# AC servo motor, 58 mm flange, with brake and single cable

## Who needs it
- Our customer builds small robot and handling axes for one large machine manufacturer and renegotiates prices with it every year. It wants a direct-drive servo motor that fits its present brackets, cables and drives.
- Mid-priced: cost matters much, but not at the expense of life.
- 8,000 a year.

## Performance
- 0.48 Nm continuous, 1.47 Nm peak, 8,000 rpm
- Drive: 240 V three-phase, 2.5 A continuous, 7.5 A peak
- Continuous torque in 40 °C air on a 250 mm square, 6 mm aluminium plate, winding below 155 °C
- Cogging below 5% of continuous torque
- 150 N radial at the middle of the shaft end for 20,000 h at full speed
- Holds 1.2 Nm when power fails, also when worn, with at most 1.5 degrees of play; release from 24 V, 0.5 A
- Absolute position: 16 bits a turn, 2,000 turns, kept without power

## Must fit
- Pilot 40 j6, 2.5 mm high; four M4 bolts on a 63 mm circle, tightened from the motor's side
- Plain shaft end 9 k6 x 20 mm, M3 centre thread
- One M23 x 1 cable with four power and four signal contacts; its exit turns by hand to front, rear and both sides

## Size, mass, environment
- Flange and body 58 mm square
- At most 140 mm behind the mounting face and 110 mm high with the connector
- 1.1 kg
- IP54, no oil at the shaft

## Our shop
- We wind, balance, assemble and test, and have lathes, mills and grinders. Regular suppliers cover castings, forgings, extrusions, pressings, powder metal, plastics, rubber, circuit boards, springs, gears and coatings.

---

## What the numbers ask

The radial load decides the front bearing. It acts 10 mm in front of the mounting face; the bearings' centres lie 9.5 and 57 mm behind it. The front one carries 150 x 67 / 47.5 = 212 N, the rear one 62 N.

The continuous torque decides the iron. With a 30 mm stator bore and 18.9 mm of stack, the shear in the air gap is 0.48 / (2π x 0.015² x 0.0189) = 18 kPa. That is a hard-working small motor, so heat needs a short path to the flange. The brake must hold 1.2 Nm with a worn lining, not only when new.

## What goes where in 127 mm

From the front come bearing, stator, rear bearing, brake and encoder. A brake ahead of the rear bearing would lengthen the bearing span from 47.5 to about 81 mm, and could only be reached by taking off the shield and pulling the rear bearing. Behind the bearing it can be serviced once cover and encoder are off. The price is a warm place for brake and encoder.

## A stator that can be wound

Six poles and nine teeth run at 8,000 / 60 x 3 = 400 Hz. Ten poles would need 667 Hz and raise the iron loss.

A one-piece stator ring has fewer joints, but its slot mouths would be 1.6 mm wide and only 0.5 mm stays free between the inner ends of finished coils. A winding needle has no lane there. I therefore wind nine separate teeth and close them into a ring by tongue and groove, laser-tacked at both ends of each joint. Each tooth is 54 sheets of 0.35 mm electrical steel M270-35A. Half-sheared pegs lock the sheets in the die, and the last sheet is pierced so that the packs part.

Each coil has 90 turns of 0.335 mm wire over 0.13 mm aramid paper and two moulded PPS end caps. Three coils in series should give about 0.27 Nm/A: 1.8 A continuous and, with some saturation, 5.8 A at the peak. At 838 rad/s the motor induces 0.27 / √3 x 838 = 130 V between lines, well under 240 V.

The current density is high: 1.8 / 0.088 mm² = 20 A/mm², and 23 at the 2.0 A that hot magnets ask. So the stator is shrunk into the housing with 0.08 mm of grip and potted in epoxy. I estimate 135 °C in the winding on a bare plate at 1.8 A.

## The rotor comes in from the front

A 6002 bearing with a rating of 5.6 kN lasts (5,600 / 212)³ = 18,400 million turns, or 38,000 h at 8,000 rpm. A 6001 would reach about 29,000 h and could enter from the rear. I take the larger one for its margin. Its 32 mm outside does not pass the 30 mm stator bore, so the finished rotor enters from the front and a circlip holds it. The rear 6000 floats against a wave spring of about 35 N, with an O-ring against creep.

Six NdFeB magnets sit on a sintered core under a 0.3 mm aramid band. A 4.2 g magnet pulls outward with 0.0042 x 0.0126 x 838² = 37 N. The running gap is 15 - 14.6 = 0.4 mm. Magnets 10.5 mm wide with a 9.5 mm crown radius keep cogging low, by estimate 0.014 Nm.

The C45 shaft sees 150 x 10 = 1,500 Nmm at the root of its 9 mm end, which is 21 MPa. Doubled for the notch at the 0.6 mm root radius, that is 42 MPa, far below the roughly 250 MPa that C45 bears in rotating bending.

## Holding without power

Four springs of 35 N press an armature on a friction disc, and the disc on a fixed plate. With one rubbing face, friction of 0.3 and a mean radius of 17.5 mm, they would hold 0.74 Nm, which is too little. Two faces hold 1.47 Nm, and 1.96 Nm at the lining's nominal 0.4.

The 24 V coil takes 0.44 A. By estimate, hot and at 21.6 V, it pulls 265 N across the new 0.2 mm gap, against 141 N of springs, and still lifts the armature at 0.35 mm. Beyond that wear the disc must be changed.

Four ground spacers set the gap and guide the armature. Play is 0.06 mm at the hub's 9 mm pitch radius, or 0.4 degrees, plus 0.2 mm at the spacers' 21.5 mm, or 0.5 degrees.

## A thin wall round a full bore

The housing is die cast in A380. An extrusion has one section all along, so flange, front boss and connector pad would be separate pieces or milled from solid. At 8,000 a year a casting die is justified. It asks for draft and a cored front pocket; seats are turned afterwards from the turned flange.

Only 2.6 mm stand between the rear shield's 52.8 mm seat and the side flats, so there is no room for M3 screws round it. A ring nut M54 x 1 clamps the shield with 4 kN. It is turned from 6061; the anodising it needs against galling isn't in the model yet. The shield and tapered cover are also A380 castings with turned seats.

## The other pieces

Rotor core, brake body and hub are pressed from powder, which forms magnet seats, coil pocket, teeth and keyway without cutting; their working faces are ground. Armature and fixed plate are blanked from S235 and ground flat. The friction disc is hot pressed, faced and broached. The encoder's tether is formed from 0.25 mm stainless spring strip.

Bearings, encoder, brake coil, connector, plugs, seals and screws are bought. The encoder gives 18 bits over 4,096 turns, keeps their count without a battery and is rated for 9,000 rpm and 115 °C.

## Eight leads through one hole

Four 2 mm pins carry the phases and earth; four 1 mm pins carry the brake and encoder pairs. Connector, leads, three plugs and earth lug form one bench-made harness with 30 mm of slack; its plugs and lug drop through a 16 mm hole under the connector. The lug has its own screw on a bare seat in the housing. A thermistor between two coil heads reports through the encoder. The elbow turns 330 degrees between stops, so the leads cannot be twisted off.

## Assembly and service

1. Wind the teeth, close the ring, solder on the connection board.
2. Shrink the stator into the housing at 180 °C and pot it.
3. Insert the balanced rotor from the front and fit its circlip.
4. Fit the shield and ring nut, then the harness.
5. Stack the brake with the flange down, so the disc finds its hub.
6. Fit tether, encoder and cover.

For a new friction disc, cover, encoder and fixed plate come off; the rotor stays.

## Check against the brief

- **Continuous and peak torque, drive current:** to be tested; estimates 1.8 and 5.8 A cold, near 2.0 and 6.3 A with hot magnets.
- **Speed and supply:** met by calculation, 130 V induced at 8,000 rpm; the torque available at that speed is to be tested.
- **Winding temperature:** to be tested; estimate 135 °C at 1.8 A. Heat grows with the square of the current, so 2.0 A could bring 40 + 95 x (2.0 / 1.8)² = 157 °C, just over the limit. If the test confirms that, the stack must be lengthened to need less current, which adds mass. Brake and encoder would then pass 100 °C, so the encoder is ordered for 115 °C; whether it stays below that is to be tested too.
- **Cogging:** to be tested; estimate 3%.
- **Radial load and life:** fatigue life met by calculation, 38,000 h at the front bearing; the life of its grease, hot and at full speed, is to be worked out from the maker's chart and tested; if it falls short of 20,000 h, a longer-lived grease must be ordered.
- **Holding torque:** met by calculation at friction of 0.3, with 4 x 33.5 N x 2 x 0.3 x 17.5 mm = 1.4 Nm when worn to a 0.35 mm gap; the lining's real friction, hot and run in, is to be tested.
- **Held play:** met, 0.9 degrees.
- **Brake supply:** 0.44 A, met; lifting when hot and worn is to be tested.
- **Position:** met, 18 bits and 4,096 turns; a count held by a battery would be lost with it, so the encoder is of a type that needs none. Whether the present drives read its two-wire link must be asked of the buyer.
- **Flange, shaft, bolts, cable and its exit:** sizes met, but at the upper bolts the corners of a turning 3 mm key pass the connector pad's neck by only 22.27 - 20.5 - 1.73 = 0.04 mm, less than a casting varies. The neck must be narrowed before release.
- **Size:** met; 58 mm square but for the 0.2 mm label on top, 127 mm behind the face, 99.4 mm high. Turned sideways, the connector reaches 11 mm past the body.
- **Mass:** missed. The groups add up to about 1.24 kg against 1.1 kg; the brake alone takes 0.32 kg. I keep it for its torque reserve. Giving that up would save only about 0.32 x (1 - 1.2 / 1.4) = 0.05 kg of the 0.14 kg too much, so before release other pieces must be lightened as well, or the buyer must agree to 1.24 kg. Where the other 0.09 kg can go has to be worked out: the housing's 0.22 kg also grips and cools the stator, and the brake body's 0.16 kg carries the flux that lifts the armature. The model doesn't have this lightening yet.
- **IP54:** to be tested. The shaft has only the front bearing's own seal, which is why oil stays excluded.
- **Cost:** not costed. It has to be worked out from suppliers' prices at 8,000 a year, with a laser for tacking the teeth, which our shop doesn't list. Nine wound teeth and the many brake pieces are where price talks will press.

design.py (build123d, millimetres) builds the pieces and their assembly, and ends with product, the parts list, where each made piece names the folder of its shop programs. Its other words: bodies: what moves as one, the first standing still; joins: how the copies of a body hold; joints: a tree, each at 0 in the pose drawn; holds_by: the pair that keeps a setting, or hand, or load; flexible: thin and springy; stops: copies that meet at the end of a range; springs: their two ends; cables: drawn only; order: each copy with the way it comes from, and how far; show: about six seconds of the product at work; stands: false if it is held, hung or bolted down; mounted: what a wall, door or bench holds; in_place: wound, tied or threaded where it sits; carries: the load of its use; yearly: how many are made in a year; spec: the ratings, loads, sizes and flows of such a product; drives: what moves each axis; tools: tool points with their payload; tolerances: datums, sizes and fits that matter, by piece. Part 1 of 2:

FILE: design.py
"""AC servo motor, 58 mm flange: six poles, nine teeth, holding brake, absolute encoder, one swivelling M23 connector."""

import functools
import math

from build123d import *


# Pieces on the shaft's axis are built with z toward the rear and y up; their angles count from x, so 90 is the top.
# A name that ends in _Y is a distance behind the mounting face.

# Housing
FRAME = 58
AXIS_Z = FRAME / 2
FLANGE_T, FLANGE_CORNER_D = 6.5, 74
PILOT_D, PILOT_H = 40, 2.5  # IEC 60072 spigot, 40 j6
BOLT_CIRCLE, BOLT_HOLE, BOLT_SINK = 63, 4.8, 5.6
RELIEF_D, RELIEF_R, RELIEF_END_Y, BOLT_SEAT_Y, BOLT_SEAT_DRAFT = 55.4, 6, 22.5, 6.4, 1  # room for the heads of ISO 4762 M4 bolts
HOUSING_L = 92.5
DRUM_FRONT_D, DRUM_REAR_D = 59, 57.4
FLAT_W, REAR_FLAT_W, STEP_Y, CREASE_Y, REAR_LEAN = 32, 21, 63.5, 61.5, 1
PAD_Y, PAD_END_Y, PAD_T, PAD_NECK_W, PAD_RAKE = 63, 88.5, 4, 41, 10
SCOOP_FROM, SCOOP_TO, SCOOP_END_Y = 12, 16.5, 76  # beside the rear flats, above and below the axis
SCOOP_FLOOR_D = 56.6  # shallow, to leave a wall over the rear bore
DRAFT, BLEND_R, EDGE_R, CORE_R = 2, 1.2, 0.6, 1.5
CHAMFER, SMALL_CHAMFER = 0.5, 0.3
BOSS_END_Y, BOSS_D, POCKET_Y, POCKET_D, POCKET_DRAFT = 16, 39, 4.5, 49.6, 3  # cored pocket round the bearing boss
STATOR_WAY, STATOR_LEAD_IN, SHIELD_SEAT, REAR_BORE = 51.8, 1.5, 52.8, 54.2  # the bore widens by steps toward the rear
EARTH_R, EARTH_ANGLE, EARTH_Y, EARTH_LEAN, EARTH_TILT = 29.3, 123, 72, -30, 25  # seat in the thick wall under the pad, aimed out of the rear mouth
EARTH_SEAT_D, EARTH_RUN, EARTH_TAP, EARTH_DRILL = 6.4, 20, 6, 7.5
LEAD_HOLE, LEAD_GROMMET_L = 16, 4  # under the connector
LABEL_W, LABEL_L, LABEL_T, LABEL_R, LABEL_Y = 25, 52, 0.2, 1, 35

# Threads: tap drill and pitch by diameter
TAP_DRILL, PITCH = {2.5: 2.05, 3: 2.5, 54: 52.95}, {2.5: 0.45, 3: 0.5, 54: 1}
M3_CLOSE, M25_CLEAR = 3.2, 2.7
TAP_DEPTH, DRILL_DEPTH, DRILL_POINT = 8, 10, 140

# Bearings and rings: bore, outside, width
FRONT_BORE, FRONT_OD, FRONT_W, FRONT_RACE_D, FRONT_BEARING_Y = 15, 32, 9, 20.4, 5  # 6002-2RS C3
REAR_JOURNAL, REAR_OD, REAR_W, REAR_RACE_D = 10, 26, 8, 15.1  # 6000-2RS C3
SEAL_D, SEAL_LIP_D, SEAL_T, RACE_GAP = 28.4, 19.4, 0.6, 0.1
CLIP_T, CLIP_GROOVE_W, CLIP_GROOVE_D, CLIP_GAP, CLIP_TURN = 1.2, 1.3, 33.7, 36, -12  # DIN 472, 32 x 1.2
WAVE_OD, WAVE_ID, WAVE_T, WAVE_ROOM, WAVE_PRESS = 25.5, 19.8, 0.27, 0.8, 0.2
BEARING_GRIP = 0.005  # k5 journals: 4 um of the C3 clearance is left at the least
DOWEL_GRIP, CORE_GRIP, HUB_GRIP = 0.02, 0.025, 0.01  # interference of the reamed dowel holes and the ground seats of core and hub
STATOR_GRIP = 0.08  # half of it is left when the housing is at 100 C
SHOULDER_PLACE = 0.05  # plus or minus, on the shoulders that set the bearings' preload and the place of the brake's hub

# Stator
TEETH, FIRST_TOOTH = 9, 110
TOOTH_PITCH = 360 / TEETH
STATOR_D, STATOR_BORE = 51, 30
SHEET_T, SHEETS, STACK_Y = 0.35, 54, 23
STACK_L = SHEET_T * SHEETS
STACK_END_Y = STACK_Y + STACK_L
TOOTH_W, TIP_ANGLE, TIP_T, SLOT_IN, SLOT_OUT = 5.2, 17, 0.9, 16, 21.5
TONGUE_AT, TONGUE_R, TONGUE_PLAY = 24.2, 0.6, 0.02
PEG_D, PEG_H, PEG_GRIP, PEGS = 1.2, 0.2, 0.01, [(0, 17), (0, 21.5)]  # they lock each sheet to the next in the die
STUD_AT, STUD_HOLE, STUD_PLAY, STUD_L = 23.4, 1, 0.05, 2  # each insulator's stud stands in a hole through the pack, where the flux divides
GUIDE_PIN_D, GUIDE_PIN_L, GUIDE_PIN_Y, GUIDE_PIN_TIP = 3, 4, 40.3, 24.7  # from below, at the mouth of the stator's seat
BACK_GROOVE_W, BACK_GROOVE_FLOOR = 3.1, 24.5  # the lowest tooth's groove runs on that pin
PAPER_T, PAPER_LAP, PAPER_EDGE = 0.13, 1.5, 5.5  # only paper lies between coil and tooth; it stands out at both ends and laps the insulators
INNER_WALL_W, INNER_WALL_T, OUTER_WALL_W, OUTER_WALL_T, WALL_H, WALL_DRAFT = 10.4, 0.9, 12, 1.3, 5.5, 0.5
BRIDGE_R, HEEL_W, HEEL_T, HEEL_END = 0.8, 2.4, 1.3, 24.1
BRIDGE_T = PAPER_LAP + BRIDGE_R
POST_AT, POST_D, POST_H, POST_HOLE = 22.15, 1.1, 2.4, 1.3
COIL_GAP, TAIL_D, TAIL_X, TAIL_AT, TAIL_HOLE = 0.5, 0.7, 1.9, 20, 0.9  # the wire's ends are doubled, twisted and tinned
COIL_BUILD = (SLOT_IN + PAPER_T) * math.tan(math.pi / TEETH) - (TOOTH_W + COIL_GAP) / 2 - PAPER_T  # seven layers of 13 turns
BOARD_OD, BOARD_ID, BOARD_T = 50.4, 32, 1.6
BOARD_Y = STACK_END_Y + WALL_H
SENSOR_ANGLE, SENSOR_AT, SENSOR_D, SENSOR_HOLE, SENSOR_Y, SENSOR_L = 290, 20.3, 2.6, 2.8, 44.5, 8
POTTING_END_Y = 51.5

# Shaft and rotor
SHAFT_D, SHAFT_OUT, SHAFT_ROOT_R, CENTRE_SINK = 9, 20, 0.6, 5.3  # IEC 60072 shaft end 9 k6 x 20; DIN 332-D M3 centre
END_GRIP = 0.005  # the middle of k6
COLLAR_D, CORE_SEAT, WAIST_D, BRAKE_NECK_D, HUB_SEAT, STUB_D, STUB_SINK = 18, 14, 12.5, 9.5, 8, 6, 4
STUB_Y, SHAFT_END_Y, SLIP = 101, 109, 0.02
POLES, CORE_D, CORE_AF, CORE_LAND, GLUE_PLAY = 6, 25.5, 22, 2, 0.1  # the land at each end is drilled to balance the rotor
MAGNET_W, MAGNET_T, CROWN_R = 10.5, 3.3, 9.5  # this width and crown keep the cogging low
BAND_T = 0.3  # 0.4 of air under the teeth
KEY_W, KEY_L, KEY_SEAT, KEY_WAY = 2, 6, 1.2, 1  # DIN 6885 A
HUB_CLIP_T, HUB_GROOVE_W, HUB_GROOVE_D = 0.8, 0.9, 7.6  # DIN 471, 8 x 0.8
PUNCH_LAND = 0.2  # flat at the foot of a chamfer that is pressed in powder
CORE_Y, CORE_L = STACK_Y - CORE_LAND, STACK_L + 2 * CORE_LAND

# Rear shield and the ring nut M54 x 1 that clamps it on the housing's shoulder with 4 kN
SHIELD_Y, SHIELD_T, SHIELD_STEP, SHIELD_L, SHIELD_PLAY = 53, 6, 0.4, 11.5, 0.04  # H7/g6
SHIELD_HUB_D, SHIELD_EYE, LOBE_W, LOBE_SPAN, LOBE_D, FLOAT_PLAY = 33, 18, 7, 51, 49.4, 0.02
CREEP_GROOVE_D, CREEP_GROOVE_W = 28.6, 2
NOTCHES, NOTCH_FLOOR = [(12, 90), (6, SENSOR_ANGLE)], 18.5  # width and angle: for the phase socket, for the thermistor's pair
DOWEL_D, DOWEL_L, DOWEL_X, DOWEL_SUNK, DOWEL_SLOT = 3, 8, -10.5, 0.2, 3.1
DOWEL_TIP, DOWEL_Y = AXIS_Z - DOWEL_SUNK - DOWEL_L, SHIELD_Y + 2.2
NUT_D, NUT_ID, NUT_L, NUT_LEAD_IN, NUT_RELIEF = 54, 50, 4.5, 0.6, 1.5
NUT_SLOTS, NUT_SLOT_W, NUT_SLOT_DEPTH = 4, 3, 1.5
NUT_Y = SHIELD_Y + SHIELD_T

# Brake: 4 springs x 35 N x 2 faces x 17.5 mm hold 2.0 N m at the lining's friction of 0.4, and 1.5 N m at 0.3
BRAKE_Y = SHIELD_Y + SHIELD_L
BRAKE_D, BRAKE_L, BRAKE_BORE, BRAKE_CIRCLE = 49, 23, 10.5, 43
CHANNEL_D, CHANNEL_ANGLE = 41.6, 72  # ways for the leads, above and below
BRAKE_PILOT_D, BRAKE_PILOT_H = SHIELD_EYE - 0.15, 1.5
WINDING_ID, WINDING_OD, WINDING_DEPTH, WINDING_PLAY = 23, 36.5, 18.5, 0.1
LEAD_STEP_D, LEAD_STEP_L = 34.3, 3.5  # the coil's leads lie in this step while it goes into its pocket
OUTLET_ANGLE, OUTLET_Z, GROMMET_D, GROMMET_L, GROMMET_T = 70, 7, 4, 2, 0.5
MOUNT_ANGLE, SPRING_ANGLE, SPRING_CIRCLE = 37, 19, 43
SPRING_D, SPRING_WIRE, SPRING_COILS, SPRING_FITTED, SPRING_FREE, SPRING_POCKET = 4, 0.8, 13, 15, 18.6, 4.2
BRAKE_GAP, PLATE_T, PLATE_BORE, PLATE_CORNER_R = 0.2, 3, 27, 1
EAR_W = 7  # round each screw in body and plate; the cover's mouth passes over them
GUIDE_NOTCH, SCREW_NOTCH, RIB_NOTCH, RIB_NOTCH_CIRCLE = 5.2, 4, 6.5, 44  # for the spacers, the cover's screws and the cover's ribs
DISC_D, DISC_T, DISC_RIM_ID, DISC_RELIEF = 37, 4, 33, 0.3
SPACER_D, SPACER_L = 5, BRAKE_GAP + PLATE_T + DISC_T
SPLINE_TEETH, SPLINE_D, SPLINE_FLANK, SPLINE_HEIGHT, SPLINE_CLEAR = 18, 18, 30, 0.5, 0.15
SPLINE_PLAY = 0.06  # 0.4 degrees of backlash
POLE_Y = BRAKE_Y + BRAKE_L
PLATE_Y = POLE_Y + SPACER_L
HUB_L, HUB_GAP = 7.5, 1  # the armature stays clear of the hub with the rotor at its circlip and the lining worn
HUB_Y = PLATE_Y - DISC_T + HUB_GAP

# Encoder and tether
TETHER_T, TETHER_H, TETHER_R, TETHER_ARM_W, TETHER_STEP_X = 0.25, 4, 1, 6, 16
TETHER_OD, TETHER_ID, TETHER_FEET, TETHER_LUGS, TETHER_TURN = 20, 13, 42, 24, 90
TETHER_Y = PLATE_Y + PLATE_T
ENCODER_Y = TETHER_Y + TETHER_H
ENCODER_D, ENCODER_L, ENCODER_HUB_D, ENCODER_WEB = 36, 21, 10, 6
ENCODER_PAD_H = 0.8  # it stands on two pads, so that the tether can give both ways

# Plugs (width, height, length), their sockets and the earth lug
SIGNAL_PLUG, BRAKE_PLUG, PHASE_PLUG = (5, 2.6, 6), (4.4, 2.2, 7), (8.8, 3.2, 11)
PLUG_KEY, PLUG_GRIP, SOCKET_WALL, SIGNAL_PITCH = 1.2, 0.04, 0.8, 1.6
PLUG_AT, PLUG_Z, SOCKET_ANGLES = 21.3, 9, (110, SENSOR_ANGLE)
BRAKE_SOCKET_AT, BRAKE_SOCKET_L, BRAKE_SOCKET_DEPTH = 23.2, 7, 4
BRAKE_SOCKET_Y = POLE_Y - 2 - BRAKE_SOCKET_L
PHASE_AT, PHASE_PITCH, PHASE_PIN_D, PHASE_PIN_L, PHASE_HOLE = 21.9, 3, 0.8, 1.4, 1.1  # its pins are reflowed in paste, and end inside the board
PHASE_SOCKET_L, PHASE_SOCKET_DEPTH, PHASE_SOCKET_FOOT = 10, 6, 0.6
PHASE_PLUG_Y = BOARD_Y + BOARD_T + PHASE_SOCKET_L - PHASE_SOCKET_DEPTH
BRAKE_PLUG_Y = BRAKE_SOCKET_Y + BRAKE_SOCKET_L - BRAKE_SOCKET_DEPTH
LUG_REACH, LUG_ANGLE, LUG_T, LUG_H, LOCK_WASHER_D, LOCK_WASHER_T = 4.5, -15, 0.6, 4, 6, 0.4

# Rear cover
COVER_D, COVER_L, COVER_DRAFT, COVER_RIB_W = 57.6, 34.5, 3, 19.5
COVER_FLOOR, COVER_MOUTH, COVER_CORE_DRAFT, SPIGOT_L, SPIGOT_PLAY = 2, 51, 1, 4.5, 0.05
SEAL_GROOVE_D, SEAL_GROOVE_W, SEAL_GROOVE_Z = 52.6, 1.4, -2.2
COVER_CIRCLE, COVER_SCREW_L, COVER_TAP, COVER_DRILL, FUNNEL_D = 45, 45, 10, 12, 5  # two M3 screws into the brake's body
COVER_BOSS_W, COVER_BOSS_L, COUNTERBORE_D, COUNTERBORE_DEPTH = 8.2, 12, 6.6, 4.4  # their heads lie sunk
GUIDE_RIB_T, GUIDE_GAP, GUIDE_RIB_FROM, GUIDE_RIB_END = 1.7, 3.3, 21, -1  # two ribs lead each screw, and clock the cover in the brake's plate
SEAL_WASHER_D, SEAL_WASHER_ID, SEAL_WASHER_T = 6.35, 3.05, 1.2
COVER_SEAT_Y = HOUSING_L + COVER_L - COUNTERBORE_DEPTH

# Connector: heights above the pad, lengths forward of the swivel axis
CONNECTOR_Y = 75.5
BASE_W, BASE_FOOT, BASE_FLAT_H, BASE_H, BASE_CIRCLE, SCALLOP_R, BASE_SCREW_L = 25, 2.4, 10.8, 12.8, 28, 3.1, 6
CHEESE_D, CHEESE_H, CHEESE_KEY, CHEESE_SOCKET = 5.5, 2.4, 2.5, 1.3  # head of the base's screws
NECK_D, BARREL_Z, HOOD_D, HOOD_BACK, HOOD_CORNER_R, HEEL_Z = 24.6, 26.8, 25.2, 13, 8, 16.5
RIDGE_W, RIDGE_H, RIDGE_FALL, CROWN_D = 10, 14.2, 3, 7
FLUTE_R, FLUTE_BACK, FLUTE_L, FLUTE_ANGLES = 0.4, 5, 25.5, range(48, 80, 10)
CHEEK_L, CHEEK_H, CHEEK_AT, CHEEK_Z = 6.5, 10, 10.5, 25.5
SEAM_TOP, SEAM_TOE, SEAM_R, SEAM_W = (6, 32.8), (-13, 13.5), 36, 0.25
LOCK_GAPS, LOCK_GAP = range(23, 360, 120), 24
RIM_D, RIM_FROM, RIM_TO = 25.6, 22, 27
THREAD_D, THREAD_TO, NOSE_D, NOSE_TO = 23, 36, 22, 40  # M23 x 1
INSERT_D, INSERT_FROM, PIN_CIRCLE, PIN_FROM, PIN_TO = 20.8, 16, 12, 14, 39.7
POWER_PIN_D, SIGNAL_PIN_D = 2, 1
SOCKET_D, STEM_D, WAY_D, LIP_Z, SLEEVE_Z, STOP_Z, STEM_H = 20, 16.4, 14, 1.5, 3.5, 6.2, 7.5
SWIVEL_SEAL_Z, BASE_GROOVE_DEPTH = 10.2, 1.2
SWIVEL, STOP_ANGLE = (-120, 210), 15
POWER_WIRE, SIGNAL_WIRE, LEAD_BEND = 1.3, 0.9, 6

ON_BASE = (Align.CENTER, Align.CENTER, Align.MIN)
UPWARD = (Align.CENTER, Align.MIN)


def tan(angle):
    return math.tan(math.radians(angle))


def polar(radius, angle):
    return radius * math.cos(math.radians(angle)), radius * math.sin(math.radians(angle))


def circle_of(diameter, count, start):
    return [polar(diameter / 2, start + k * 360 / count) for k in range(count)]


def beside(radius, angle, offset):
    """A point that stands offset to one side of a radial line."""
    return tuple(a + b for a, b in zip(polar(radius, angle), polar(offset, angle + 90)))


def four_at(diameter, angle):
    """Four points, mirrored about x and y."""
    return [polar(diameter / 2, a) for a in (angle, 180 - angle, 180 + angle, -angle)]


TOOTH_ANGLES = [FIRST_TOOTH + k * TOOTH_PITCH for k in range(TEETH)]
FLANGE_HOLES = circle_of(BOLT_CIRCLE, 4, 45)
BASE_SCREWS = circle_of(BASE_CIRCLE, 4, 45)
COVER_SCREWS = circle_of(COVER_CIRCLE, 2, 0)
BRAKE_SCREWS = four_at(BRAKE_CIRCLE, MOUNT_ANGLE)
SPRING_SEATS = four_at(SPRING_CIRCLE, SPRING_ANGLE)
FOOT_SCREWS = circle_of(TETHER_FEET, 2, TETHER_TURN)
LUG_SCREWS = circle_of(TETHER_LUGS, 2, TETHER_TURN + 90)
COIL_PADS = [[beside(TAIL_AT, angle, side * TAIL_X) for side in (-1, 1)] for angle in TOOTH_ANGLES]
PHASE_PADS = {phase: (k * PHASE_PITCH, PHASE_AT) for k, phase in enumerate("UVW", -1)}
SENSOR_SPOT, LUG_BARREL = polar(SENSOR_AT, SENSOR_ANGLE), polar(LUG_REACH, LUG_ANGLE)
EARTH_SEAT = Location((*polar(EARTH_R, EARTH_ANGLE), EARTH_Y), EARTH_LEAN) * Rot(0, EARTH_TILT, 0)
POWER_PINS = {"U": polar(PIN_CIRCLE / 2, 0), "V": polar(PIN_CIRCLE / 2, -60), "W": polar(PIN_CIRCLE / 2, 60), "PE": (0, 0)}
SIGNAL_PINS = {name: polar(PIN_CIRCLE / 2, angle) for name, angle in (("DSL+", 120), ("DSL-", 160), ("BR-", 200), ("BR+", 240))}


def half_section(points, rounded=(), radius=0):
    """A sketch to revolve about z, from (radius, z) corners."""
    with BuildSketch(Plane.XZ) as section:
        with BuildLine():
            Polyline(*points, close=True)
        make_face()
        if rounded:
            fillet([section.vertices().sort_by_distance(corner)[0] for corner in rounded], radius)
    return section.sketch


def ring(outside, inside, z=0):
    with BuildSketch(Plane.XY.offset(z)) as sketch:
        Circle(outside / 2)
        Circle(inside / 2, mode=Mode.SUBTRACT)
    return sketch.sketch


def sector(outside, inside, start, size, z=0):
    with BuildSketch(Plane.XY.offset(z)) as sketch:
        with BuildLine():
            outer = CenterArc((0, 0), outside / 2, start, size)
            inner = CenterArc((0, 0), inside / 2, start, size)
            Line(outer @ 0, inner @ 0)
            Line(outer @ 1, inner @ 1)
        make_face()
    return sketch.sketch


def blind_m3(tapped=TAP_DEPTH, drilled=DRILL_DEPTH):
    """A tapped hole that goes down from z = 0, with the drilled hole and its point under the thread."""
    core = TAP_DRILL[3] / 2
    with BuildPart() as hole:
        revolve(half_section([(0, 0), (1.5, 0), (1.5, -tapped), (core, -tapped), (core, -drilled), (0, -drilled - core / tan(DRILL_POINT / 2))]))
    return hole.part


def pressed_lead_in(bore, z, way):
    """Half section of the chamfer that a powder punch leaves at a bore's mouth; way points into the piece."""
    foot, deep = bore / 2 + PUNCH_LAND / 2, z + way * SMALL_CHAMFER
    return half_section([(0, z), (foot + SMALL_CHAMFER, z), (foot, deep), (0, deep)])


def creases(builder, kind):
    """The sharp edges at which other faces run into the faces of that kind."""
    borders = [(face, set(face.edges())) for face in builder.faces()]
    found = [edge for face, edges in borders if face.geom_type == kind for other, others in borders if other is not face for edge in edges & others
             if face.normal_at(edge @ 0.5).dot(other.normal_at(edge @ 0.5)) < 0.98]
    return sorted(found, key=lambda edge: tuple(edge @ 0.5))


# ---------------------------------------------------------------- castings

@functools.cache
def housing_skin():
    """The outside of the housing: a drum with four flats and relieved corners, the square flange and the connector pad."""
    half, over, slope = FRAME / 2, 4, tan(DRAFT)
    with BuildPart() as side_flat:
        with BuildSketch(Plane.YZ.offset(half - 2 * over)) as outline:
            Rectangle(FLAT_W, STEP_Y, align=UPWARD)
            Rectangle(REAR_FLAT_W, HOUSING_L + 2 * over, align=UPWARD)
            fillet(outline.vertices().group_by(Axis.Y)[1], CORE_R)
        extrude(amount=3 * over)
        draft(side_flat.faces().sort_by(Axis.X)[1:-1], Plane.YZ.offset(half), DRAFT)
    with BuildPart() as pad:
        with BuildSketch(Plane.XZ):
            Polygon((0, PAD_Y - half * slope), (half + over, PAD_Y + over * slope),
                    (half + over, PAD_END_Y - over * tan(PAD_RAKE)), (0, PAD_END_Y + half * tan(PAD_RAKE)), align=None)
            mirror(about=Plane.YZ)
        extrude(amount=half + over, dir=(0, 1, 0))
        with BuildSketch() as under_wing:  # leaves a way for the key to the upper flange bolts
            Polygon((PAD_NECK_W / 2, 0), (FRAME, 0), (FRAME, half - PAD_T + half * slope),
                    (PAD_NECK_W / 2, half - PAD_T - (half - PAD_NECK_W / 2) * slope), align=None)
            fillet(under_wing.vertices().group_by(Axis.X)[0].sort_by(Axis.Y)[-1], 2)
            mirror(about=Plane.YZ)
        extrude(amount=2 * HOUSING_L, dir=(0, 0, 1), mode=Mode.SUBTRACT)
        fillet([e for e in pad.edges() if abs((e @ 0 - e @ 1).Z) < over and 1 < abs(e.center().X) < half], 1)
    with BuildPart() as reliefs:
        with BuildSketch() as corners:
            apex = Vector(polar(RELIEF_D / 2 + RELIEF_R - RELIEF_R / math.sin(math.radians(45 + DRAFT)), 45))
            Polygon(apex, apex + polar(half, -DRAFT), apex + polar(half, 90 + DRAFT), align=None)
            fillet(corners.vertices().sort_by_distance(apex)[0], RELIEF_R)
            mirror(about=Plane.YZ)
            mirror(about=Plane.XZ)
        extrude(amount=STEP_Y, dir=(0, 0, 1))
        seat = [(r, BOLT_SEAT_Y + (FLANGE_CORNER_D / 2 - r) * tan(BOLT_SEAT_DRAFT)) for r in (RELIEF_D / 2 - 1, FRAME)]
        rake = [(r, RELIEF_END_Y + r - RELIEF_D / 2) for r, _ in reversed(seat)]
        revolve(half_section([*seat, *rake]), mode=Mode.INTERSECT)
    with BuildPart() as scoops:
        with BuildSketch(Plane.YZ.offset(half)), Locations((SCOOP_FROM, STEP_Y + 1)):
            Rectangle(SCOOP_TO - SCOOP_FROM, SCOOP_END_Y - STEP_Y, align=Align.MIN)
        extrude(amount=-2 * over, taper=POCKET_DRAFT)
        floor = SCOOP_FLOOR_D / 2
        revolve(half_section([(floor, STEP_Y), (floor + over, STEP_Y), (floor + over, SCOOP_END_Y + over), (floor, SCOOP_END_Y)]), mode=Mode.INTERSECT)
        mirror(about=Plane.YZ)
        mirror(about=Plane.XZ)
    with BuildPart() as skin:
        root = (DRUM_FRONT_D / 2, FLANGE_T + (FLANGE_CORNER_D - DRUM_FRONT_D) / 2 * slope)
        revolve(half_section([(0, -over), (FRAME, -over), (FRAME, FLANGE_T - (FRAME - FLANGE_CORNER_D / 2) * slope), root,
                              (DRUM_REAR_D / 2, HOUSING_L + over), (0, HOUSING_L + over)], [root], 2))
        with PolarLocations(0, 2):
            add(side_flat.part)
        Box(FLAT_W, FRAME + 2 * over, STEP_Y + over, align=ON_BASE)
        Box(FLAT_W, half + over, HOUSING_L + 2 * over, align=(Align.CENTER, Align.MAX, Align.MIN))
        split(bisect_by=Plane.XY.offset(HOUSING_L + over / 2), keep=Keep.BOTTOM)
        fillet([e for e in creases(skin, GeomType.CONE) if 2 * FLANGE_T < e.center().Z < CREASE_Y and e.length > FLAT_W], BLEND_R)
        add(pad.part)
        with BuildSketch(Plane.XZ):  # everything ends flush with the frame's square
            rear = half - (HOUSING_L - CREASE_Y) * tan(REAR_LEAN)
            Polygon((-half, 0), (half, 0), (half, CREASE_Y), (rear, HOUSING_L), (-rear, HOUSING_L), (-half, CREASE_Y), align=None)
        extrude(amount=half, both=True, mode=Mode.INTERSECT)
        flats = [f for f in skin.faces().filter_by(GeomType.PLANE) if abs(f.normal_at().Z) < 0.02 and f.normal_at().dot(f.center()) > half - 1]
        fillet([e for f in flats for e in f.edges() if FLANGE_T + 1 < e.center().Z < HOUSING_L - 0.1 and abs(e.center().Y) > 1], EDGE_R)
        add([reliefs.part, scoops.part], mode=Mode.SUBTRACT)
    return skin.part


def cored_pocket():
    """Half section of the room in front of the stator."""
    floor = [(BOSS_D / 2 + (BOSS_END_Y - POCKET_Y) * tan(POCKET_DRAFT), POCKET_Y), (POCKET_D / 2 - (STACK_Y - POCKET_Y) * tan(POCKET_DRAFT), POCKET_Y)]
    lip = (BOSS_D / 2, BOSS_END_Y)
    return half_section([(0, BOSS_END_Y), lip, *floor, (POCKET_D / 2, STACK_Y), (0, STACK_Y)], [lip, *floor], CORE_R)


def rear_bore(thread=NUT_D):
    """(radius, z) from the rear mouth inward: seat of the cover, thread of the ring nut, seat of the shield, way and seat of the stator."""
    mouth, nut_end, relief = REAR_BORE / 2, NUT_Y + NUT_L, NUT_Y - NUT_RELIEF
    return [(mouth + SMALL_CHAMFER, HOUSING_L), (mouth, HOUSING_L - 1), (mouth, nut_end), (thread / 2, nut_end - mouth + thread / 2), (thread / 2, NUT_Y),
            (SHIELD_SEAT / 2, relief), (SHIELD_SEAT / 2, SHIELD_Y), (STATOR_WAY / 2, SHIELD_Y), (STATOR_WAY / 2, STACK_END_Y + STATOR_LEAD_IN),
            (STATOR_D / 2, STACK_END_Y), (STATOR_D / 2, STACK_Y)]


def make_housing():
    seat, shoulder = FRONT_OD / 2, FRONT_BEARING_Y + FRONT_W
    with BuildPart() as housing:
        add(housing_skin())
        revolve(half_section([(0, 0), (0, -PILOT_H), (PILOT_D / 2 - SMALL_CHAMFER, -PILOT_H), (PILOT_D / 2, SMALL_CHAMFER - PILOT_H), (PILOT_D / 2, 0)]))
        corner = FLANGE_CORNER_D / 2
        revolve(half_section([(corner - CHAMFER, 0), (FRAME, 0), (FRAME, 2 * FLANGE_T), (corner, 2 * FLANGE_T), (corner, CHAMFER)]), mode=Mode.SUBTRACT)
        # Bearing seat, way for the rotor, and the stepped bore behind them
        revolve(half_section([(0, -PILOT_H), (seat + SMALL_CHAMFER, -PILOT_H), (seat, SMALL_CHAMFER - PILOT_H), (seat, shoulder),
                              (STATOR_BORE / 2, shoulder), (STATOR_BORE / 2, STACK_Y), *reversed(rear_bore()), (0, HOUSING_L)]), mode=Mode.SUBTRACT)
        revolve(cored_pocket(), mode=Mode.SUBTRACT)
        extrude(ring(CLIP_GROOVE_D, FRONT_BORE, FRONT_BEARING_Y), -CLIP_GROOVE_W, mode=Mode.SUBTRACT)
        extrude(ring(REAR_BORE, STATOR_BORE, NUT_Y), -NUT_RELIEF, mode=Mode.SUBTRACT)
        with Locations(Plane.YX), Locations(*FLANGE_HOLES):
            CounterSinkHole(BOLT_HOLE / 2, BOLT_SINK / 2, FLANGE_T + 3, 90)
        with BuildSketch(Plane.XZ.offset(-AXIS_Z)):  # leads, M3 for the connector, dowel
            with Locations((0, CONNECTOR_Y)):
                Circle(LEAD_HOLE / 2)
                with Locations(*BASE_SCREWS):
                    Circle(1.5)
            with Locations((DOWEL_X, DOWEL_Y)):
                Circle((DOWEL_D - DOWEL_GRIP) / 2)
        extrude(amount=AXIS_Z / 2, mode=Mode.SUBTRACT)
        with BuildSketch(Plane.XZ.offset(AXIS_Z)), Locations((0, GUIDE_PIN_Y)):
            Circle((GUIDE_PIN_D - DOWEL_GRIP) / 2)
        extrude(amount=-AXIS_Z / 2, mode=Mode.SUBTRACT)
        with Locations(EARTH_SEAT):
            Cylinder(EARTH_SEAT_D / 2, EARTH_RUN, align=ON_BASE, mode=Mode.SUBTRACT)
            add(blind_m3(EARTH_TAP, EARTH_DRILL), mode=Mode.SUBTRACT)
    return housing.part


def shield_casting(stock=0):
    """The shield before its seats are cut; stock stands on the rim and on both faces."""
    disc = SHIELD_T + SHIELD_STEP
    with BuildPart() as hub:
        with BuildSketch(Plane.XY.offset(disc)) as outline:
            Circle(SHIELD_HUB_D / 2)
            for angle in (MOUNT_ANGLE, -MOUNT_ANGLE):
                SlotOverall(LOBE_SPAN, LOBE_W, rotation=angle)
            fillet([v for v in outline.vertices() if abs(math.hypot(v.X, v.Y) - SHIELD_HUB_D / 2) < 0.01 and abs(v.Y) > 1], 1)
        extrude(amount=SHIELD_L - disc + stock, taper=DRAFT)
    with BuildPart() as notches:
        with BuildSketch(Plane.XY.offset(-1)):
            for width, angle in NOTCHES:
                with PolarLocations(NOTCH_FLOOR, 1, angle):
                    RectangleRounded(AXIS_Z, width, CORE_R, align=(Align.MIN, Align.CENTER))
        extrude(amount=disc + 2, taper=-POCKET_DRAFT)
    with BuildPart() as casting:
        rim = (SHIELD_SEAT - SHIELD_PLAY) / 2 + stock
        with Locations((0, 0, -stock)):
            Cone(rim + disc * tan(DRAFT), rim, disc + stock, align=ON_BASE)
        add(hub.part)
        fillet([e for e in casting.edges().group_by(Axis.Z)[2] if e.length < rim * math.pi], 0.8)
        add(notches.part, mode=Mode.SUBTRACT)
    return casting.part


def make_rear_shield():
    rim, seat = (SHIELD_SEAT - SHIELD_PLAY) / 2, (REAR_OD + FLOAT_PLAY) / 2
    with BuildPart() as shield:
        add(shield_casting())
        revolve(half_section([(rim - SMALL_CHAMFER / 2, 0), (AXIS_Z, 0), (AXIS_Z, SHIELD_L), (LOBE_D / 2, SHIELD_L), (LOBE_D / 2, SHIELD_T),
                              (rim, SHIELD_T), (rim, CHAMFER)]), mode=Mode.SUBTRACT)
        revolve(half_section([(0, 0), (seat + CHAMFER, 0), (seat, CHAMFER), (seat, REAR_W + WAVE_ROOM), (SHIELD_EYE / 2, REAR_W + WAVE_ROOM),
                              (SHIELD_EYE / 2, SHIELD_L - CHAMFER), (SHIELD_EYE / 2 + CHAMFER, SHIELD_L), (0, SHIELD_L)]), mode=Mode.SUBTRACT)
        extrude(ring(CREEP_GROOVE_D, SHIELD_EYE, REAR_W / 2), CREEP_GROOVE_W / 2, both=True, mode=Mode.SUBTRACT)
        with Locations(*BRAKE_SCREWS):
            Hole(1.5)  # M3
        with BuildSketch():
            SlotCenterPoint((DOWEL_X, AXIS_Z), (DOWEL_X, DOWEL_TIP), DOWEL_SLOT)
        extrude(amount=SHIELD_T + SHIELD_STEP, mode=Mode.SUBTRACT)
    return shield.part


def make_ring_nut():
    with BuildPart() as nut:
        extrude(ring(NUT_D, NUT_ID), NUT_L)
        chamfer(nut.edges().filter_by(GeomType.CIRCLE).group_by(Axis.Z)[0].sort_by(SortBy.RADIUS)[-1], NUT_LEAD_IN)
        with BuildSketch(Plane.XY.offset(NUT_L)), PolarLocations(NUT_D / 2, NUT_SLOTS):
            Rectangle(2 * (NUT_D - NUT_ID), NUT_SLOT_W)  # for a tube spanner
        extrude(amount=-NUT_SLOT_DEPTH, mode=Mode.SUBTRACT)
    return nut.part


def cover_casting(stock=0):
    """The cover before it is turned; stock stands on the spigot and on the joint face."""
    spigot, depth, floor = (REAR_BORE - SPIGOT_PLAY) / 2 + stock, SPIGOT_L + stock, COVER_L - COVER_FLOOR
    root = floor - COVER_BOSS_L + 1
    with BuildPart() as room:
        revolve(half_section([(0, -depth), (COVER_MOUTH / 2 + stock * tan(COVER_CORE_DRAFT), -depth),
                              (COVER_MOUTH / 2 - (SPIGOT_L + floor) * tan(COVER_CORE_DRAFT), floor), (0, floor)]))
        with BuildSketch(Plane.XY.offset(floor)), PolarLocations((COVER_CIRCLE + COVER_BOSS_W) / 2, 2):
            RectangleRounded(2 * COVER_BOSS_W, COVER_BOSS_W, 2)
        extrude(amount=-COVER_BOSS_L, taper=POCKET_DRAFT, mode=Mode.SUBTRACT)
        fillet([e for e in room.edges() if e.center().Z > floor - COVER_BOSS_L - 1 and not e.is_interior], 0.8)
    with BuildPart() as ribs:
        with BuildSketch(Plane.XY.offset(root)), PolarLocations(GUIDE_RIB_FROM, 2), GridLocations(0, GUIDE_GAP + GUIDE_RIB_T, 1, 2):
            Rectangle(COVER_BOSS_W, GUIDE_RIB_T, align=(Align.MIN, Align.CENTER))
        extrude(amount=GUIDE_RIB_END - root, taper=COVER_CORE_DRAFT)
        chamfer(ribs.edges().filter_by(Axis.X).group_by(Axis.Z)[0].sort_by(lambda e: abs(e.center().Y))[-4:], CHAMFER)
    with BuildPart() as casting:
        with BuildSketch(Plane.XY.offset(-stock)) as outline:
            Circle(COVER_D / 2)
            with PolarLocations(0, 2, 0, 180):
                Rectangle(COVER_RIB_W, COVER_D + 0.2)
        extrude(amount=COVER_L + stock)
        draft(casting.faces().sort_by(Axis.Z)[1:-1], Plane.XY, COVER_DRAFT)
        fillet([e for e in casting.edges() if abs((e @ 0 - e @ 1).Z) > 1], EDGE_R)
        fillet(casting.faces().sort_by(Axis.Z)[-1].edges(), CHAMFER)
        revolve(half_section([(0, 0), (spigot + depth * tan(DRAFT), 0), (spigot, -depth), (0, -depth)]))
        add(room.part - ribs.part, mode=Mode.SUBTRACT)
    return casting.part


def make_rear_cover():
    spigot = (REAR_BORE - SPIGOT_PLAY) / 2
    with BuildPart() as cover:
        add(cover_casting())
        revolve(half_section([(spigot, 0), (spigot, CHAMFER - SPIGOT_L), (spigot - CHAMFER, -SPIGOT_L), (AXIS_Z, -SPIGOT_L), (AXIS_Z, 0)]), mode=Mode.SUBTRACT)
        extrude(ring(FRAME, SEAL_GROOVE_D, SEAL_GROOVE_Z), SEAL_GROOVE_W / 2, both=True, mode=Mode.SUBTRACT)
        with Locations((0, 0, COVER_L)), Locations(*COVER_SCREWS):
            CounterBoreHole(M3_CLOSE / 2, COUNTERBORE_D / 2, COUNTERBORE_DEPTH)
    return cover.part


def make_label():
    with BuildPart() as label:
        with BuildSketch():
            RectangleRounded(LABEL_W, LABEL_L, LABEL_R)
        extrude(amount=LABEL_T)
    return label.part


# ---------------------------------------------------------------- stator

def tooth_outline():
    """One tooth with its share of the yoke; it lies along y."""
    edge, outside, bore = 90 - TOOTH_PITCH / 2, (STATOR_D + STATOR_GRIP) / 2, STATOR_BORE / 2
    flank = [polar(bore, 90 - TIP_ANGLE), polar(bore + TIP_T, 90 - TIP_ANGLE), (TOOTH_W / 2, SLOT_IN), (TOOTH_W / 2, SLOT_OUT),
             (SLOT_OUT * tan(TOOTH_PITCH / 2), SLOT_OUT), polar(outside, edge)]
    with BuildSketch() as tooth:
        with BuildLine():
            Polyline(*flank)
            mirror(about=Plane.YZ)
            CenterArc((0, 0), outside, edge, TOOTH_PITCH)
            CenterArc((0, 0), bore, 90 - TIP_ANGLE, 2 * TIP_ANGLE)
        make_face()
        with Locations(polar(TONGUE_AT, edge)):
            Circle(TONGUE_R)
        with Locations(polar(TONGUE_AT, edge + TOOTH_PITCH)):
            Circle(TONGUE_R + TONGUE_PLAY, mode=Mode.SUBTRACT)
        with Locations((0, BACK_GROOVE_FLOOR)):
            RectangleRounded(BACK_GROOVE_W, BACK_GROOVE_W, SMALL_CHAMFER, align=UPWARD, mode=Mode.SUBTRACT)
    return tooth.sketch


def make_lamination():
    """A sheet with two half-sheared pegs on top, and their pits below."""
    with BuildPart() as lamination:
        extrude(tooth_outline(), SHEET_T, dir=(0, 0, 1))
        with Locations((0, STUD_AT)):
            Hole(STUD_HOLE / 2)
        with Locations(*PEGS):
            Cylinder(PEG_D / 2, PEG_H, align=ON_BASE, mode=Mode.SUBTRACT)
            with Locations((0, 0, SHEET_T)):
                Cylinder((PEG_D + PEG_GRIP) / 2, PEG_H, align=ON_BASE)
    return lamination.part


def make_end_lamination():
    """The last sheet of a pack is pierced, so that the packs come apart behind the die."""
    with BuildPart() as lamination:
        extrude(tooth_outline(), SHEET_T, dir=(0, 0, 1))
        with Locations((0, STUD_AT)):
            Hole(STUD_HOLE / 2)
        with Locations(*PEGS):
            Hole(PEG_D / 2)
    return lamination.part


def half_slot(inset=0):
    side, low, high, slope = TOOTH_W / 2 + inset, SLOT_IN + inset, SLOT_OUT - inset, tan(TOOTH_PITCH / 2)
    with BuildSketch(Plane.XY.offset(-PAPER_LAP)) as slot:
        Polygon((side, low), (low * slope - inset, low), (high * slope - inset, high), (side, high), align=None)
    return slot.sketch


def make_slot_paper():
    """It lines a half slot past both ends, and its flap is folded over the wound coil, against the next phase."""
    length = STACK_L + 2 * PAPER_LAP
    with BuildPart() as paper:
        extrude(half_slot(), length, dir=(0, 0, 1))
        extrude(half_slot(PAPER_T), length, dir=(0, 0, 1), mode=Mode.SUBTRACT)
        with Locations((PAPER_EDGE, SLOT_IN, -PAPER_LAP)):
            Box(1, 2 * PAPER_T, length, align=Align.MIN, mode=Mode.SUBTRACT)  # where its two edges meet
    return paper.part


def coil_walls(gate_mark=0):
    with BuildSketch() as walls:
        with Locations((0, SLOT_IN - INNER_WALL_T)):
            Rectangle(INNER_WALL_W, INNER_WALL_T, align=UPWARD)
        with Locations((0, SLOT_OUT)):
            Rectangle(OUTER_WALL_W, OUTER_WALL_T + gate_mark, align=UPWARD)
    return walls.sketch


def stud_heel():
    with BuildSketch() as heel, Locations((0, POST_AT)):
        Rectangle(HEEL_W, HEEL_END - POST_AT, align=UPWARD)
    return heel.sketch


def make_insulator():
    """An end cap, on the stack's end at z = 0; it is flush with the slots, and its stud and the papers' ends locate it."""
    stud = (STUD_HOLE - STUD_PLAY) / 2
    with BuildPart() as bridge:
        with Locations((0, (SLOT_IN + SLOT_OUT) / 2)):
            Box(TOOTH_W, SLOT_OUT - SLOT_IN + INNER_WALL_T, BRIDGE_T, align=ON_BASE)
        fillet(bridge.edges().filter_by(Axis.Y).group_by(Axis.Z)[-1], BRIDGE_R)
    with BuildPart() as insulator:
        extrude(coil_walls(), WALL_H, taper=WALL_DRAFT)
        add(bridge.part)
        extrude(stud_heel(), HEEL_T)
        with Locations((0, STUD_AT, -STUD_L)):
            Cone(stud - STUD_L * tan(DRAFT), stud, STUD_L, align=ON_BASE)
        with Locations((0, POST_AT, WALL_H)):
            Cone(POST_D / 2, POST_D / 2 - POST_H * tan(DRAFT), POST_H, align=ON_BASE)
    return insulator.part


def winding_outline(build):
    """The turn that lies build above paper and end caps, at the yoke's side of the slot."""
    with BuildSketch(Plane.XZ.offset(PAPER_T - SLOT_OUT)) as turn, Locations((0, STACK_L / 2)):
        RectangleRounded(TOOTH_W + 2 * (PAPER_T + build), STACK_L + 2 * (BRIDGE_T + build), BRIDGE_R + build)
    return turn.sketch


@functools.cache
def wound_tooth():
    """The room that a coil takes, with its two tails."""
    with BuildPart() as winding:
        extrude(winding_outline(COIL_BUILD), SLOT_OUT - SLOT_IN - 2 * PAPER_T)
        with Locations((0, TAIL_AT, STACK_L + BRIDGE_T)), GridLocations(2 * TAIL_X, 0, 2, 1):
            Cylinder(TAIL_D / 2, WALL_H - BRIDGE_T + BOARD_T + 0.5, align=ON_BASE)
    return winding.part


def make_coil():
    with BuildPart() as coil:
        add(wound_tooth())
        extrude(winding_outline(0), SLOT_OUT - SLOT_IN, mode=Mode.SUBTRACT)
    return coil.part


def make_connection_board():
    with BuildPart() as board:
        extrude(ring(BOARD_OD, BOARD_ID), BOARD_T)
        with PolarLocations(POST_AT, TEETH, FIRST_TOOTH):
            Hole(POST_HOLE / 2)
        with Locations(*[pad for pair in COIL_PADS for pad in pair]):
            Hole(TAIL_HOLE / 2)
        with Locations(SENSOR_SPOT):
            Hole(SENSOR_HOLE / 2)
        with Locations(*PHASE_PADS.values()):
            Hole(PHASE_HOLE / 2)
    return board.part


def make_thermistor():
    """The sleeve that encloses the sensor and the joints of its leads; its round tip is at z = 0."""
    with BuildPart() as thermistor:
        Cylinder(SENSOR_D / 2, SENSOR_L, align=ON_BASE)
        fillet(thermistor.edges().sort_by(Axis.Z)[0], 0.45 * SENSOR_D)
    return thermistor.part


def make_potting():
    """It is cast under vacuum round a mandrel, and fills both ends and the mouths of the slots."""
    # What soaks into the coils and fills the slots beside them is not drawn
    bore = STATOR_BORE / 2
    with BuildPart() as tooth:
        extrude(half_slot(), STACK_L + 2 * PAPER_LAP, dir=(0, 0, 1))
        mirror(about=Plane.YZ)
        add(wound_tooth())
        with Locations((0, (SLOT_IN + SLOT_OUT) / 2, STACK_L / 2)):
            Box(TOOTH_W, SLOT_OUT - SLOT_IN, STACK_L + 2 * BRIDGE_T)
        for z in (-WALL_H, STACK_L):
            extrude(coil_walls(0.1).moved(Pos(Z=z)), WALL_H)
        extrude(stud_heel().moved(Pos(Z=-HEEL_T)), STACK_L + 2 * HEEL_T)
        with Locations((0, POST_AT, STACK_L / 2)):
            Cylinder(POST_HOLE / 2, STACK_L + 2 * (WALL_H + POST_H + 0.1))
    with BuildSketch(Plane.XY.offset(STACK_Y)) as mouths:
        RegularPolygon(SLOT_IN, TEETH, major_radius=False, rotation=FIRST_TOOTH + TOOTH_PITCH / 2)
        Circle(bore, mode=Mode.SUBTRACT)
        with PolarLocations(0, TEETH, FIRST_TOOTH - 90):
            add(tooth_outline(), mode=Mode.SUBTRACT)
    with BuildPart() as potting:
        revolve(cored_pocket())
        Hole(bore)
        extrude(mouths.sketch, STACK_L, dir=(0, 0, 1))
        revolve(half_section([(bore, STACK_END_Y), (STATOR_D / 2, STACK_END_Y), (STATOR_WAY / 2, STACK_END_Y + STATOR_LEAD_IN),
                              (STATOR_WAY / 2, POTTING_END_Y), (bore, POTTING_END_Y)]))
        with Locations((0, 0, STACK_Y)), PolarLocations(0, TEETH, FIRST_TOOTH - 90):
            add(tooth.part, mode=Mode.SUBTRACT)
        extrude(ring(BOARD_OD, BOARD_ID, BOARD_Y), BOARD_T, mode=Mode.SUBTRACT)
        with Locations((*SENSOR_SPOT, SENSOR_Y)):
            add(make_thermistor(), mode=Mode.SUBTRACT)
        with Locations(Location((0, 0, BOARD_Y + BOARD_T), 90)):
            add(make_phase_socket(), mode=Mode.SUBTRACT)
    return potting.part


# ---------------------------------------------------------------- rotor

SHAFT_STEPS = [  # diameter, where it ends, lead-in chamfer
    (SHAFT_D + END_GRIP, 0, CHAMFER),
    (FRONT_BORE + BEARING_GRIP, FRONT_BEARING_Y + FRONT_W, SMALL_CHAMFER),
    (COLLAR_D, CORE_Y, SMALL_CHAMFER),
    (CORE_SEAT + CORE_GRIP, CORE_Y + CORE_L + 1, SMALL_CHAMFER),
    (WAIST_D, SHIELD_Y, SMALL_CHAMFER),
    (REAR_JOURNAL + BEARING_GRIP, SHIELD_Y + REAR_W + 1, (REAR_JOURNAL + BEARING_GRIP - BRAKE_NECK_D) / 2),
    (BRAKE_NECK_D, HUB_Y, SMALL_CHAMFER / 3),
    (HUB_SEAT + HUB_GRIP, STUB_Y, SMALL_CHAMFER),
    (STUB_D - SLIP, SHAFT_END_Y, SMALL_CHAMFER),
]


def shaft_outline(steps=SHAFT_STEPS):
    """(radius, z) from the tip to the rear end; each step is chamfered where it stands above its neighbour."""
    points, start = [], -SHAFT_OUT
    sizes = [0, *(step[0] for step in steps), 0]
    for before, (d, end, lead), after in zip(sizes, steps, sizes[2:]):
        points += [(d / 2 - lead, start), (d / 2, start + lead)] if before < d else [(d / 2, start)]
        points += [(d / 2, end - lead), (d / 2 - lead, end)] if after < d else [(d / 2, end)]
        start = end
    return [p for p, q in zip(points, [*points[1:], (0, 0)]) if math.dist(p, q) > 1e-6]


def make_shaft():
    with BuildPart() as shaft:
        revolve(half_section([(0, CENTRE_SINK / 2 / tan(30) - SHAFT_OUT), (CENTRE_SINK / 2, -SHAFT_OUT), *shaft_outline(),
                              (STUB_SINK / 2, SHAFT_END_Y), (0, SHAFT_END_Y - STUB_SINK / 2 / tan(30))], [(SHAFT_D / 2, 0)], SHAFT_ROOT_R))
        with Locations(Plane.YX.offset(SHAFT_OUT), Plane.XY.offset(SHAFT_END_Y)):
            add(blind_m3(), mode=Mode.SUBTRACT)
        with BuildSketch(Plane.XZ.offset(KEY_SEAT - HUB_SEAT / 2)), Locations((0, HUB_Y + HUB_L / 2)):
            SlotOverall(KEY_L, KEY_W, rotation=90)
        extrude(amount=-KEY_W, mode=Mode.SUBTRACT)
        extrude(ring(BRAKE_NECK_D, HUB_GROOVE_D, HUB_Y + HUB_L), HUB_GROOVE_W, mode=Mode.SUBTRACT)
    return shaft.part


def make_rotor_core(bore=CORE_SEAT):
    """Each magnet lies on a flat between two ribs, against the front land."""
    with BuildPart() as core:
        extrude(ring(CORE_D, bore), CORE_L)
        with BuildSketch(Plane.XY.offset(CORE_LAND)), PolarLocations(CORE_AF / 2, POLES):
            Rectangle(MAGNET_T, MAGNET_W + GLUE_PLAY, align=(Align.MIN, Align.CENTER))
        extrude(amount=CORE_L, mode=Mode.SUBTRACT)
        for z, way in ((0, 1), (CORE_L, -1)):
            revolve(pressed_lead_in(CORE_SEAT, z, way), mode=Mode.SUBTRACT)
    return core.part


def make_magnet():
    with BuildPart() as magnet:
        with BuildSketch(), Locations((CORE_AF / 2, 0)):
            Rectangle(MAGNET_T + 1, MAGNET_W, align=(Align.MIN, Align.CENTER))
            with Locations((MAGNET_T - CROWN_R, 0)):
                Circle(CROWN_R, mode=Mode.INTERSECT)
        extrude(amount=STACK_L)
    return magnet.part


def over_crowns(build):
    """The line that a taut cord takes, build above the magnets."""
    with BuildSketch() as line:
        RegularPolygon(CORE_AF / 2 + MAGNET_T - CROWN_R + (CROWN_R + build) / math.cos(math.pi / POLES), POLES)
        fillet(line.vertices(), CROWN_R + build)
    return line.sketch


def make_rotor_band():
    with BuildPart() as band:
        extrude(over_crowns(BAND_T), STACK_L)
        extrude(over_crowns(0), STACK_L, mode=Mode.SUBTRACT)
    return band.part


def make_key():
    with BuildPart() as key:
        with BuildSketch(Plane.XZ):
            SlotOverall(KEY_L, KEY_W, rotation=90)
        extrude(amount=-KEY_W)
    return key.part


# ---------------------------------------------------------------- brake

def brake_outline(notches=(), ears=None):
    """A disc with a channel above and below; notches: (width, where they stand)."""
    with BuildSketch() as disc:
        Circle(BRAKE_D / 2)
        for angle in (90, 270):
            add(sector(FRAME, CHANNEL_D, angle - CHANNEL_ANGLE / 2, CHANNEL_ANGLE), mode=Mode.SUBTRACT)
        for width, spots in notches:
            for spot in spots:
                SlotCenterPoint(Vector(spot) * 1.2, spot, width, mode=Mode.SUBTRACT)
        if ears:
            add(ears)
        fillet([v for v in disc.vertices() if abs(v.Y) > 1 and min(abs(2 * math.hypot(v.X, v.Y) - d) for d in (BRAKE_D, CHANNEL_D)) < 0.01], PLATE_CORNER_R)
    return disc.sketch


def body_outline():
    with BuildSketch() as ears, Locations(*BRAKE_SCREWS, *COVER_SCREWS):
        Circle(EAR_W / 2)
    return brake_outline(ears=ears.sketch)

def make_brake_body():
    with BuildPart() as body:
        extrude(body_outline(), BRAKE_L)
        Hole(BRAKE_BORE / 2)
        extrude(ring(BRAKE_PILOT_D, BRAKE_BORE), -BRAKE_PILOT_H)  # centres it in the shield
        extrude(ring(WINDING_OD, WINDING_ID, BRAKE_L), -WINDING_DEPTH, mode=Mode.SUBTRACT)
        with Locations((0, 0, BRAKE_L)):
            with Locations(*SPRING_SEATS):
                Hole(SPRING_POCKET / 2, SPRING_FITTED - BRAKE_GAP)
            with Locations(*BRAKE_SCREWS):
                Hole(M3_CLOSE / 2)
            with Locations(*COVER_SCREWS):
                add(blind_m3(COVER_TAP, COVER_DRILL), mode=Mode.SUBTRACT)
                CounterSinkHole(1.5, FUNNEL_D / 2, FUNNEL_D, 90)
        with BuildSketch(Plane((*polar(CHANNEL_D / 2, OUTLET_ANGLE), OUTLET_Z), z_dir=polar(1, OUTLET_ANGLE))):
            Circle(GROMMET_D / 2)
        extrude(amount=-GROMMET_D, mode=Mode.SUBTRACT)
    return body.part


def make_brake_coil():
    with BuildPart() as coil:
        extrude(ring(WINDING_OD - 2 * WINDING_PLAY, WINDING_ID + 2 * WINDING_PLAY), WINDING_DEPTH - 0.5)
        extrude(ring(WINDING_OD, LEAD_STEP_D), LEAD_STEP_L, mode=Mode.SUBTRACT)
    return coil.part


def armature_outline():
    return brake_outline([(GUIDE_NOTCH, BRAKE_SCREWS), (SCREW_NOTCH, COVER_SCREWS)])


def plate_outline():
    with BuildSketch() as ears:
        RectangleRounded(TETHER_FEET + TETHER_ARM_W, EAR_W, 2, rotation=TETHER_TURN)
        with Locations(*BRAKE_SCREWS):
            Circle(EAR_W / 2)
    return brake_outline([(RIB_NOTCH, circle_of(RIB_NOTCH_CIRCLE, 2, 0))], ears.sketch)


def make_armature():
    with BuildPart() as armature:
        extrude(armature_outline(), PLATE_T)
        Hole(BRAKE_BORE / 2)  # it covers both poles
    return armature.part


def make_brake_plate():
    with BuildPart() as plate:
        extrude(plate_outline(), PLATE_T)
        Hole(PLATE_BORE / 2)
        with Locations(*BRAKE_SCREWS):
            Hole(M3_CLOSE / 2)
        with Locations(*FOOT_SCREWS):
            Hole(1.25)  # M2.5
    return plate.part


def make_brake_spacer():
    with BuildPart() as spacer:
        extrude(ring(SPACER_D, M3_CLOSE), SPACER_L)
    return spacer.part


def make_brake_spring():
    with BuildPart() as spring:
        extrude(ring(SPRING_D, SPRING_D - 2 * SPRING_WIRE), SPRING_FITTED)
    return spring.part


def spline_corners(hole=False):
    """Straight-flanked teeth of the hub, or the hole for them in the disc."""
    pitch, half = SPLINE_D / 2, math.pi * SPLINE_D / SPLINE_TEETH / 4 + hole * SPLINE_PLAY / 2
    root, tip = (pitch + side * SPLINE_HEIGHT + (hole - (side < 0)) * SPLINE_CLEAR for side in (-1, 1))
    return [beside(r, k * 360 / SPLINE_TEETH, side * (half + (pitch - r) * tan(SPLINE_FLANK)))
            for k in range(SPLINE_TEETH) for r, side in ((root, -1), (tip, -1), (tip, 1), (root, 1))]


def disc_blank(stock=0):
    """Only its rim rubs. The rim's thickness sets the brake's gap, so it is pressed with stock and faced."""
    with BuildPart() as disc:
        extrude(ring(DISC_D, SPLINE_D - 4 * SPLINE_HEIGHT, -stock), DISC_T + 2 * stock)
        draft(disc.faces().sort_by(Axis.Z)[1:-1], Plane.XY, 1)
        for face, inward in ((0, 1), (DISC_T, -1)):
            web, outside, mouth = face + inward * DISC_RELIEF, face - inward, SPLINE_D / 2 + 2 * SPLINE_HEIGHT
            revolve(half_section([(0, web + inward * CHAMFER), (mouth - 4 * SPLINE_HEIGHT, web + inward * CHAMFER), (mouth, web), (DISC_RIM_ID / 2 - DISC_RELIEF, web),
                                  (DISC_RIM_ID / 2 + 1, outside), (0, outside)]), mode=Mode.SUBTRACT)
    return disc.part


def make_friction_disc():
    with BuildPart() as disc:
        add(disc_blank())
        with BuildSketch():
            Polygon(*spline_corners(hole=True), align=None)
        extrude(amount=DISC_T, mode=Mode.SUBTRACT)
    return disc.part


def make_brake_hub(bore=HUB_SEAT):
    with BuildPart() as hub:
        with BuildSketch():
            Polygon(*spline_corners(), align=None)
            Circle(bore / 2, mode=Mode.SUBTRACT)
            Rectangle(KEY_W + SLIP, HUB_SEAT / 2 + KEY_WAY, align=UPWARD, mode=Mode.SUBTRACT)
        extrude(amount=HUB_L)
        revolve(pressed_lead_in(HUB_SEAT, 0, 1), mode=Mode.SUBTRACT)
        foot, low = SPLINE_D / 2 + SPLINE_HEIGHT - PUNCH_LAND, HUB_L - 2 * CHAMFER
        revolve(half_section([(foot - 2 * CHAMFER - PUNCH_LAND, HUB_L), (foot, low), (SPLINE_D, low), (SPLINE_D, HUB_L)]), mode=Mode.SUBTRACT)  # leads the disc on
    return hub.part


# ---------------------------------------------------------------- encoder

def tether_plan(feet=TETHER_FEET):
    """The tether seen along the axis; with the feet further apart, its flat blank."""
    with BuildSketch() as plan:
        Circle(TETHER_OD / 2)
        SlotCenterToCenter(feet, TETHER_ARM_W)
        SlotCenterToCenter(TETHER_LUGS, TETHER_ARM_W, rotation=90)
        fillet([v for v in plan.vertices() if abs(math.hypot(v.X, v.Y) - TETHER_OD / 2) < 0.01], TETHER_R)
        Circle(TETHER_ID / 2, mode=Mode.SUBTRACT)
        with Locations(*circle_of(feet, 2, 0), *circle_of(TETHER_LUGS, 2, 90)):
            Circle(M25_CLEAR / 2, mode=Mode.SUBTRACT)
    return plan.sketch


def make_tether():
    inner, outer, under = TETHER_STEP_X, TETHER_STEP_X + TETHER_T, TETHER_H - TETHER_T
    with BuildPart() as tether:
        with BuildSketch(Plane.XZ) as side:
            Polygon((0, under), (inner, under), (inner, 0), (AXIS_Z, 0), (AXIS_Z, TETHER_T), (outer, TETHER_T), (outer, TETHER_H), (0, TETHER_H), align=None)
            fillet([side.vertices().sort_by_distance(p)[0] for p in ((inner, under), (outer, TETHER_T))], TETHER_R)
            fillet([side.vertices().sort_by_distance(p)[0] for p in ((inner, 0), (outer, TETHER_H))], TETHER_R + TETHER_T)
            mirror(about=Plane.YZ)
        extrude(amount=AXIS_Z, both=True)
        extrude(tether_plan(), TETHER_H, mode=Mode.INTERSECT)
    return tether.part


def plug_outline(size, radius, grow=0):
    """A plug seen along the axis, at that radius on x; its key points inward."""
    width, height, _ = size
    with BuildSketch() as outline, Locations((radius, 0)):
        Rectangle(height + grow, width + grow)
        with Locations((-height / 2, 0)):
            Rectangle(PLUG_KEY + grow, PLUG_KEY + grow)
    return outline.sketch


def make_encoder():
    width, _, length = SIGNAL_PLUG
    with BuildPart() as encoder:
        extrude(ring(ENCODER_D, ENCODER_HUB_D + 0.1, ENCODER_PAD_H), ENCODER_L - ENCODER_PAD_H)
        chamfer(encoder.edges().filter_by(GeomType.CIRCLE).sort_by(SortBy.RADIUS)[-2:], CHAMFER)
        extrude(ring(2 * ENCODER_HUB_D + 0.2, ENCODER_HUB_D, ENCODER_L / 2), 1.05, both=True, mode=Mode.SUBTRACT)
        for angle in SOCKET_ANGLES:
            mouth = Location((0, 0, PLUG_Z + 2), angle)
            with Locations(mouth):
                with Locations((PLUG_AT - 1, 0)):
                    Box(6, width + 2, length, align=ON_BASE)
            extrude(plug_outline(SIGNAL_PLUG, PLUG_AT, -PLUG_GRIP).moved(mouth), length - 2, mode=Mode.SUBTRACT)
        with Locations(*LUG_SCREWS):
            Cylinder(TETHER_ARM_W / 2 - CHAMFER, ENCODER_PAD_H, align=ON_BASE)
            Cylinder(1.25, 5, align=ON_BASE, mode=Mode.SUBTRACT)  # M2.5
    return encoder.part


def make_encoder_hub():
    seat = SHAFT_END_Y - ENCODER_Y
    with BuildPart() as hub:
        extrude(ring(ENCODER_HUB_D, STUB_D), ENCODER_L)
        extrude(ring(STUB_D, M3_CLOSE, seat), ENCODER_WEB)
        extrude(ring(2 * ENCODER_HUB_D, ENCODER_HUB_D, ENCODER_L / 2), 1, both=True)  # carrier of the code disc
    return hub.part


def make_plug(size, radius):
    with BuildPart() as plug:
        extrude(plug_outline(size, radius), size[2])
    return plug.part
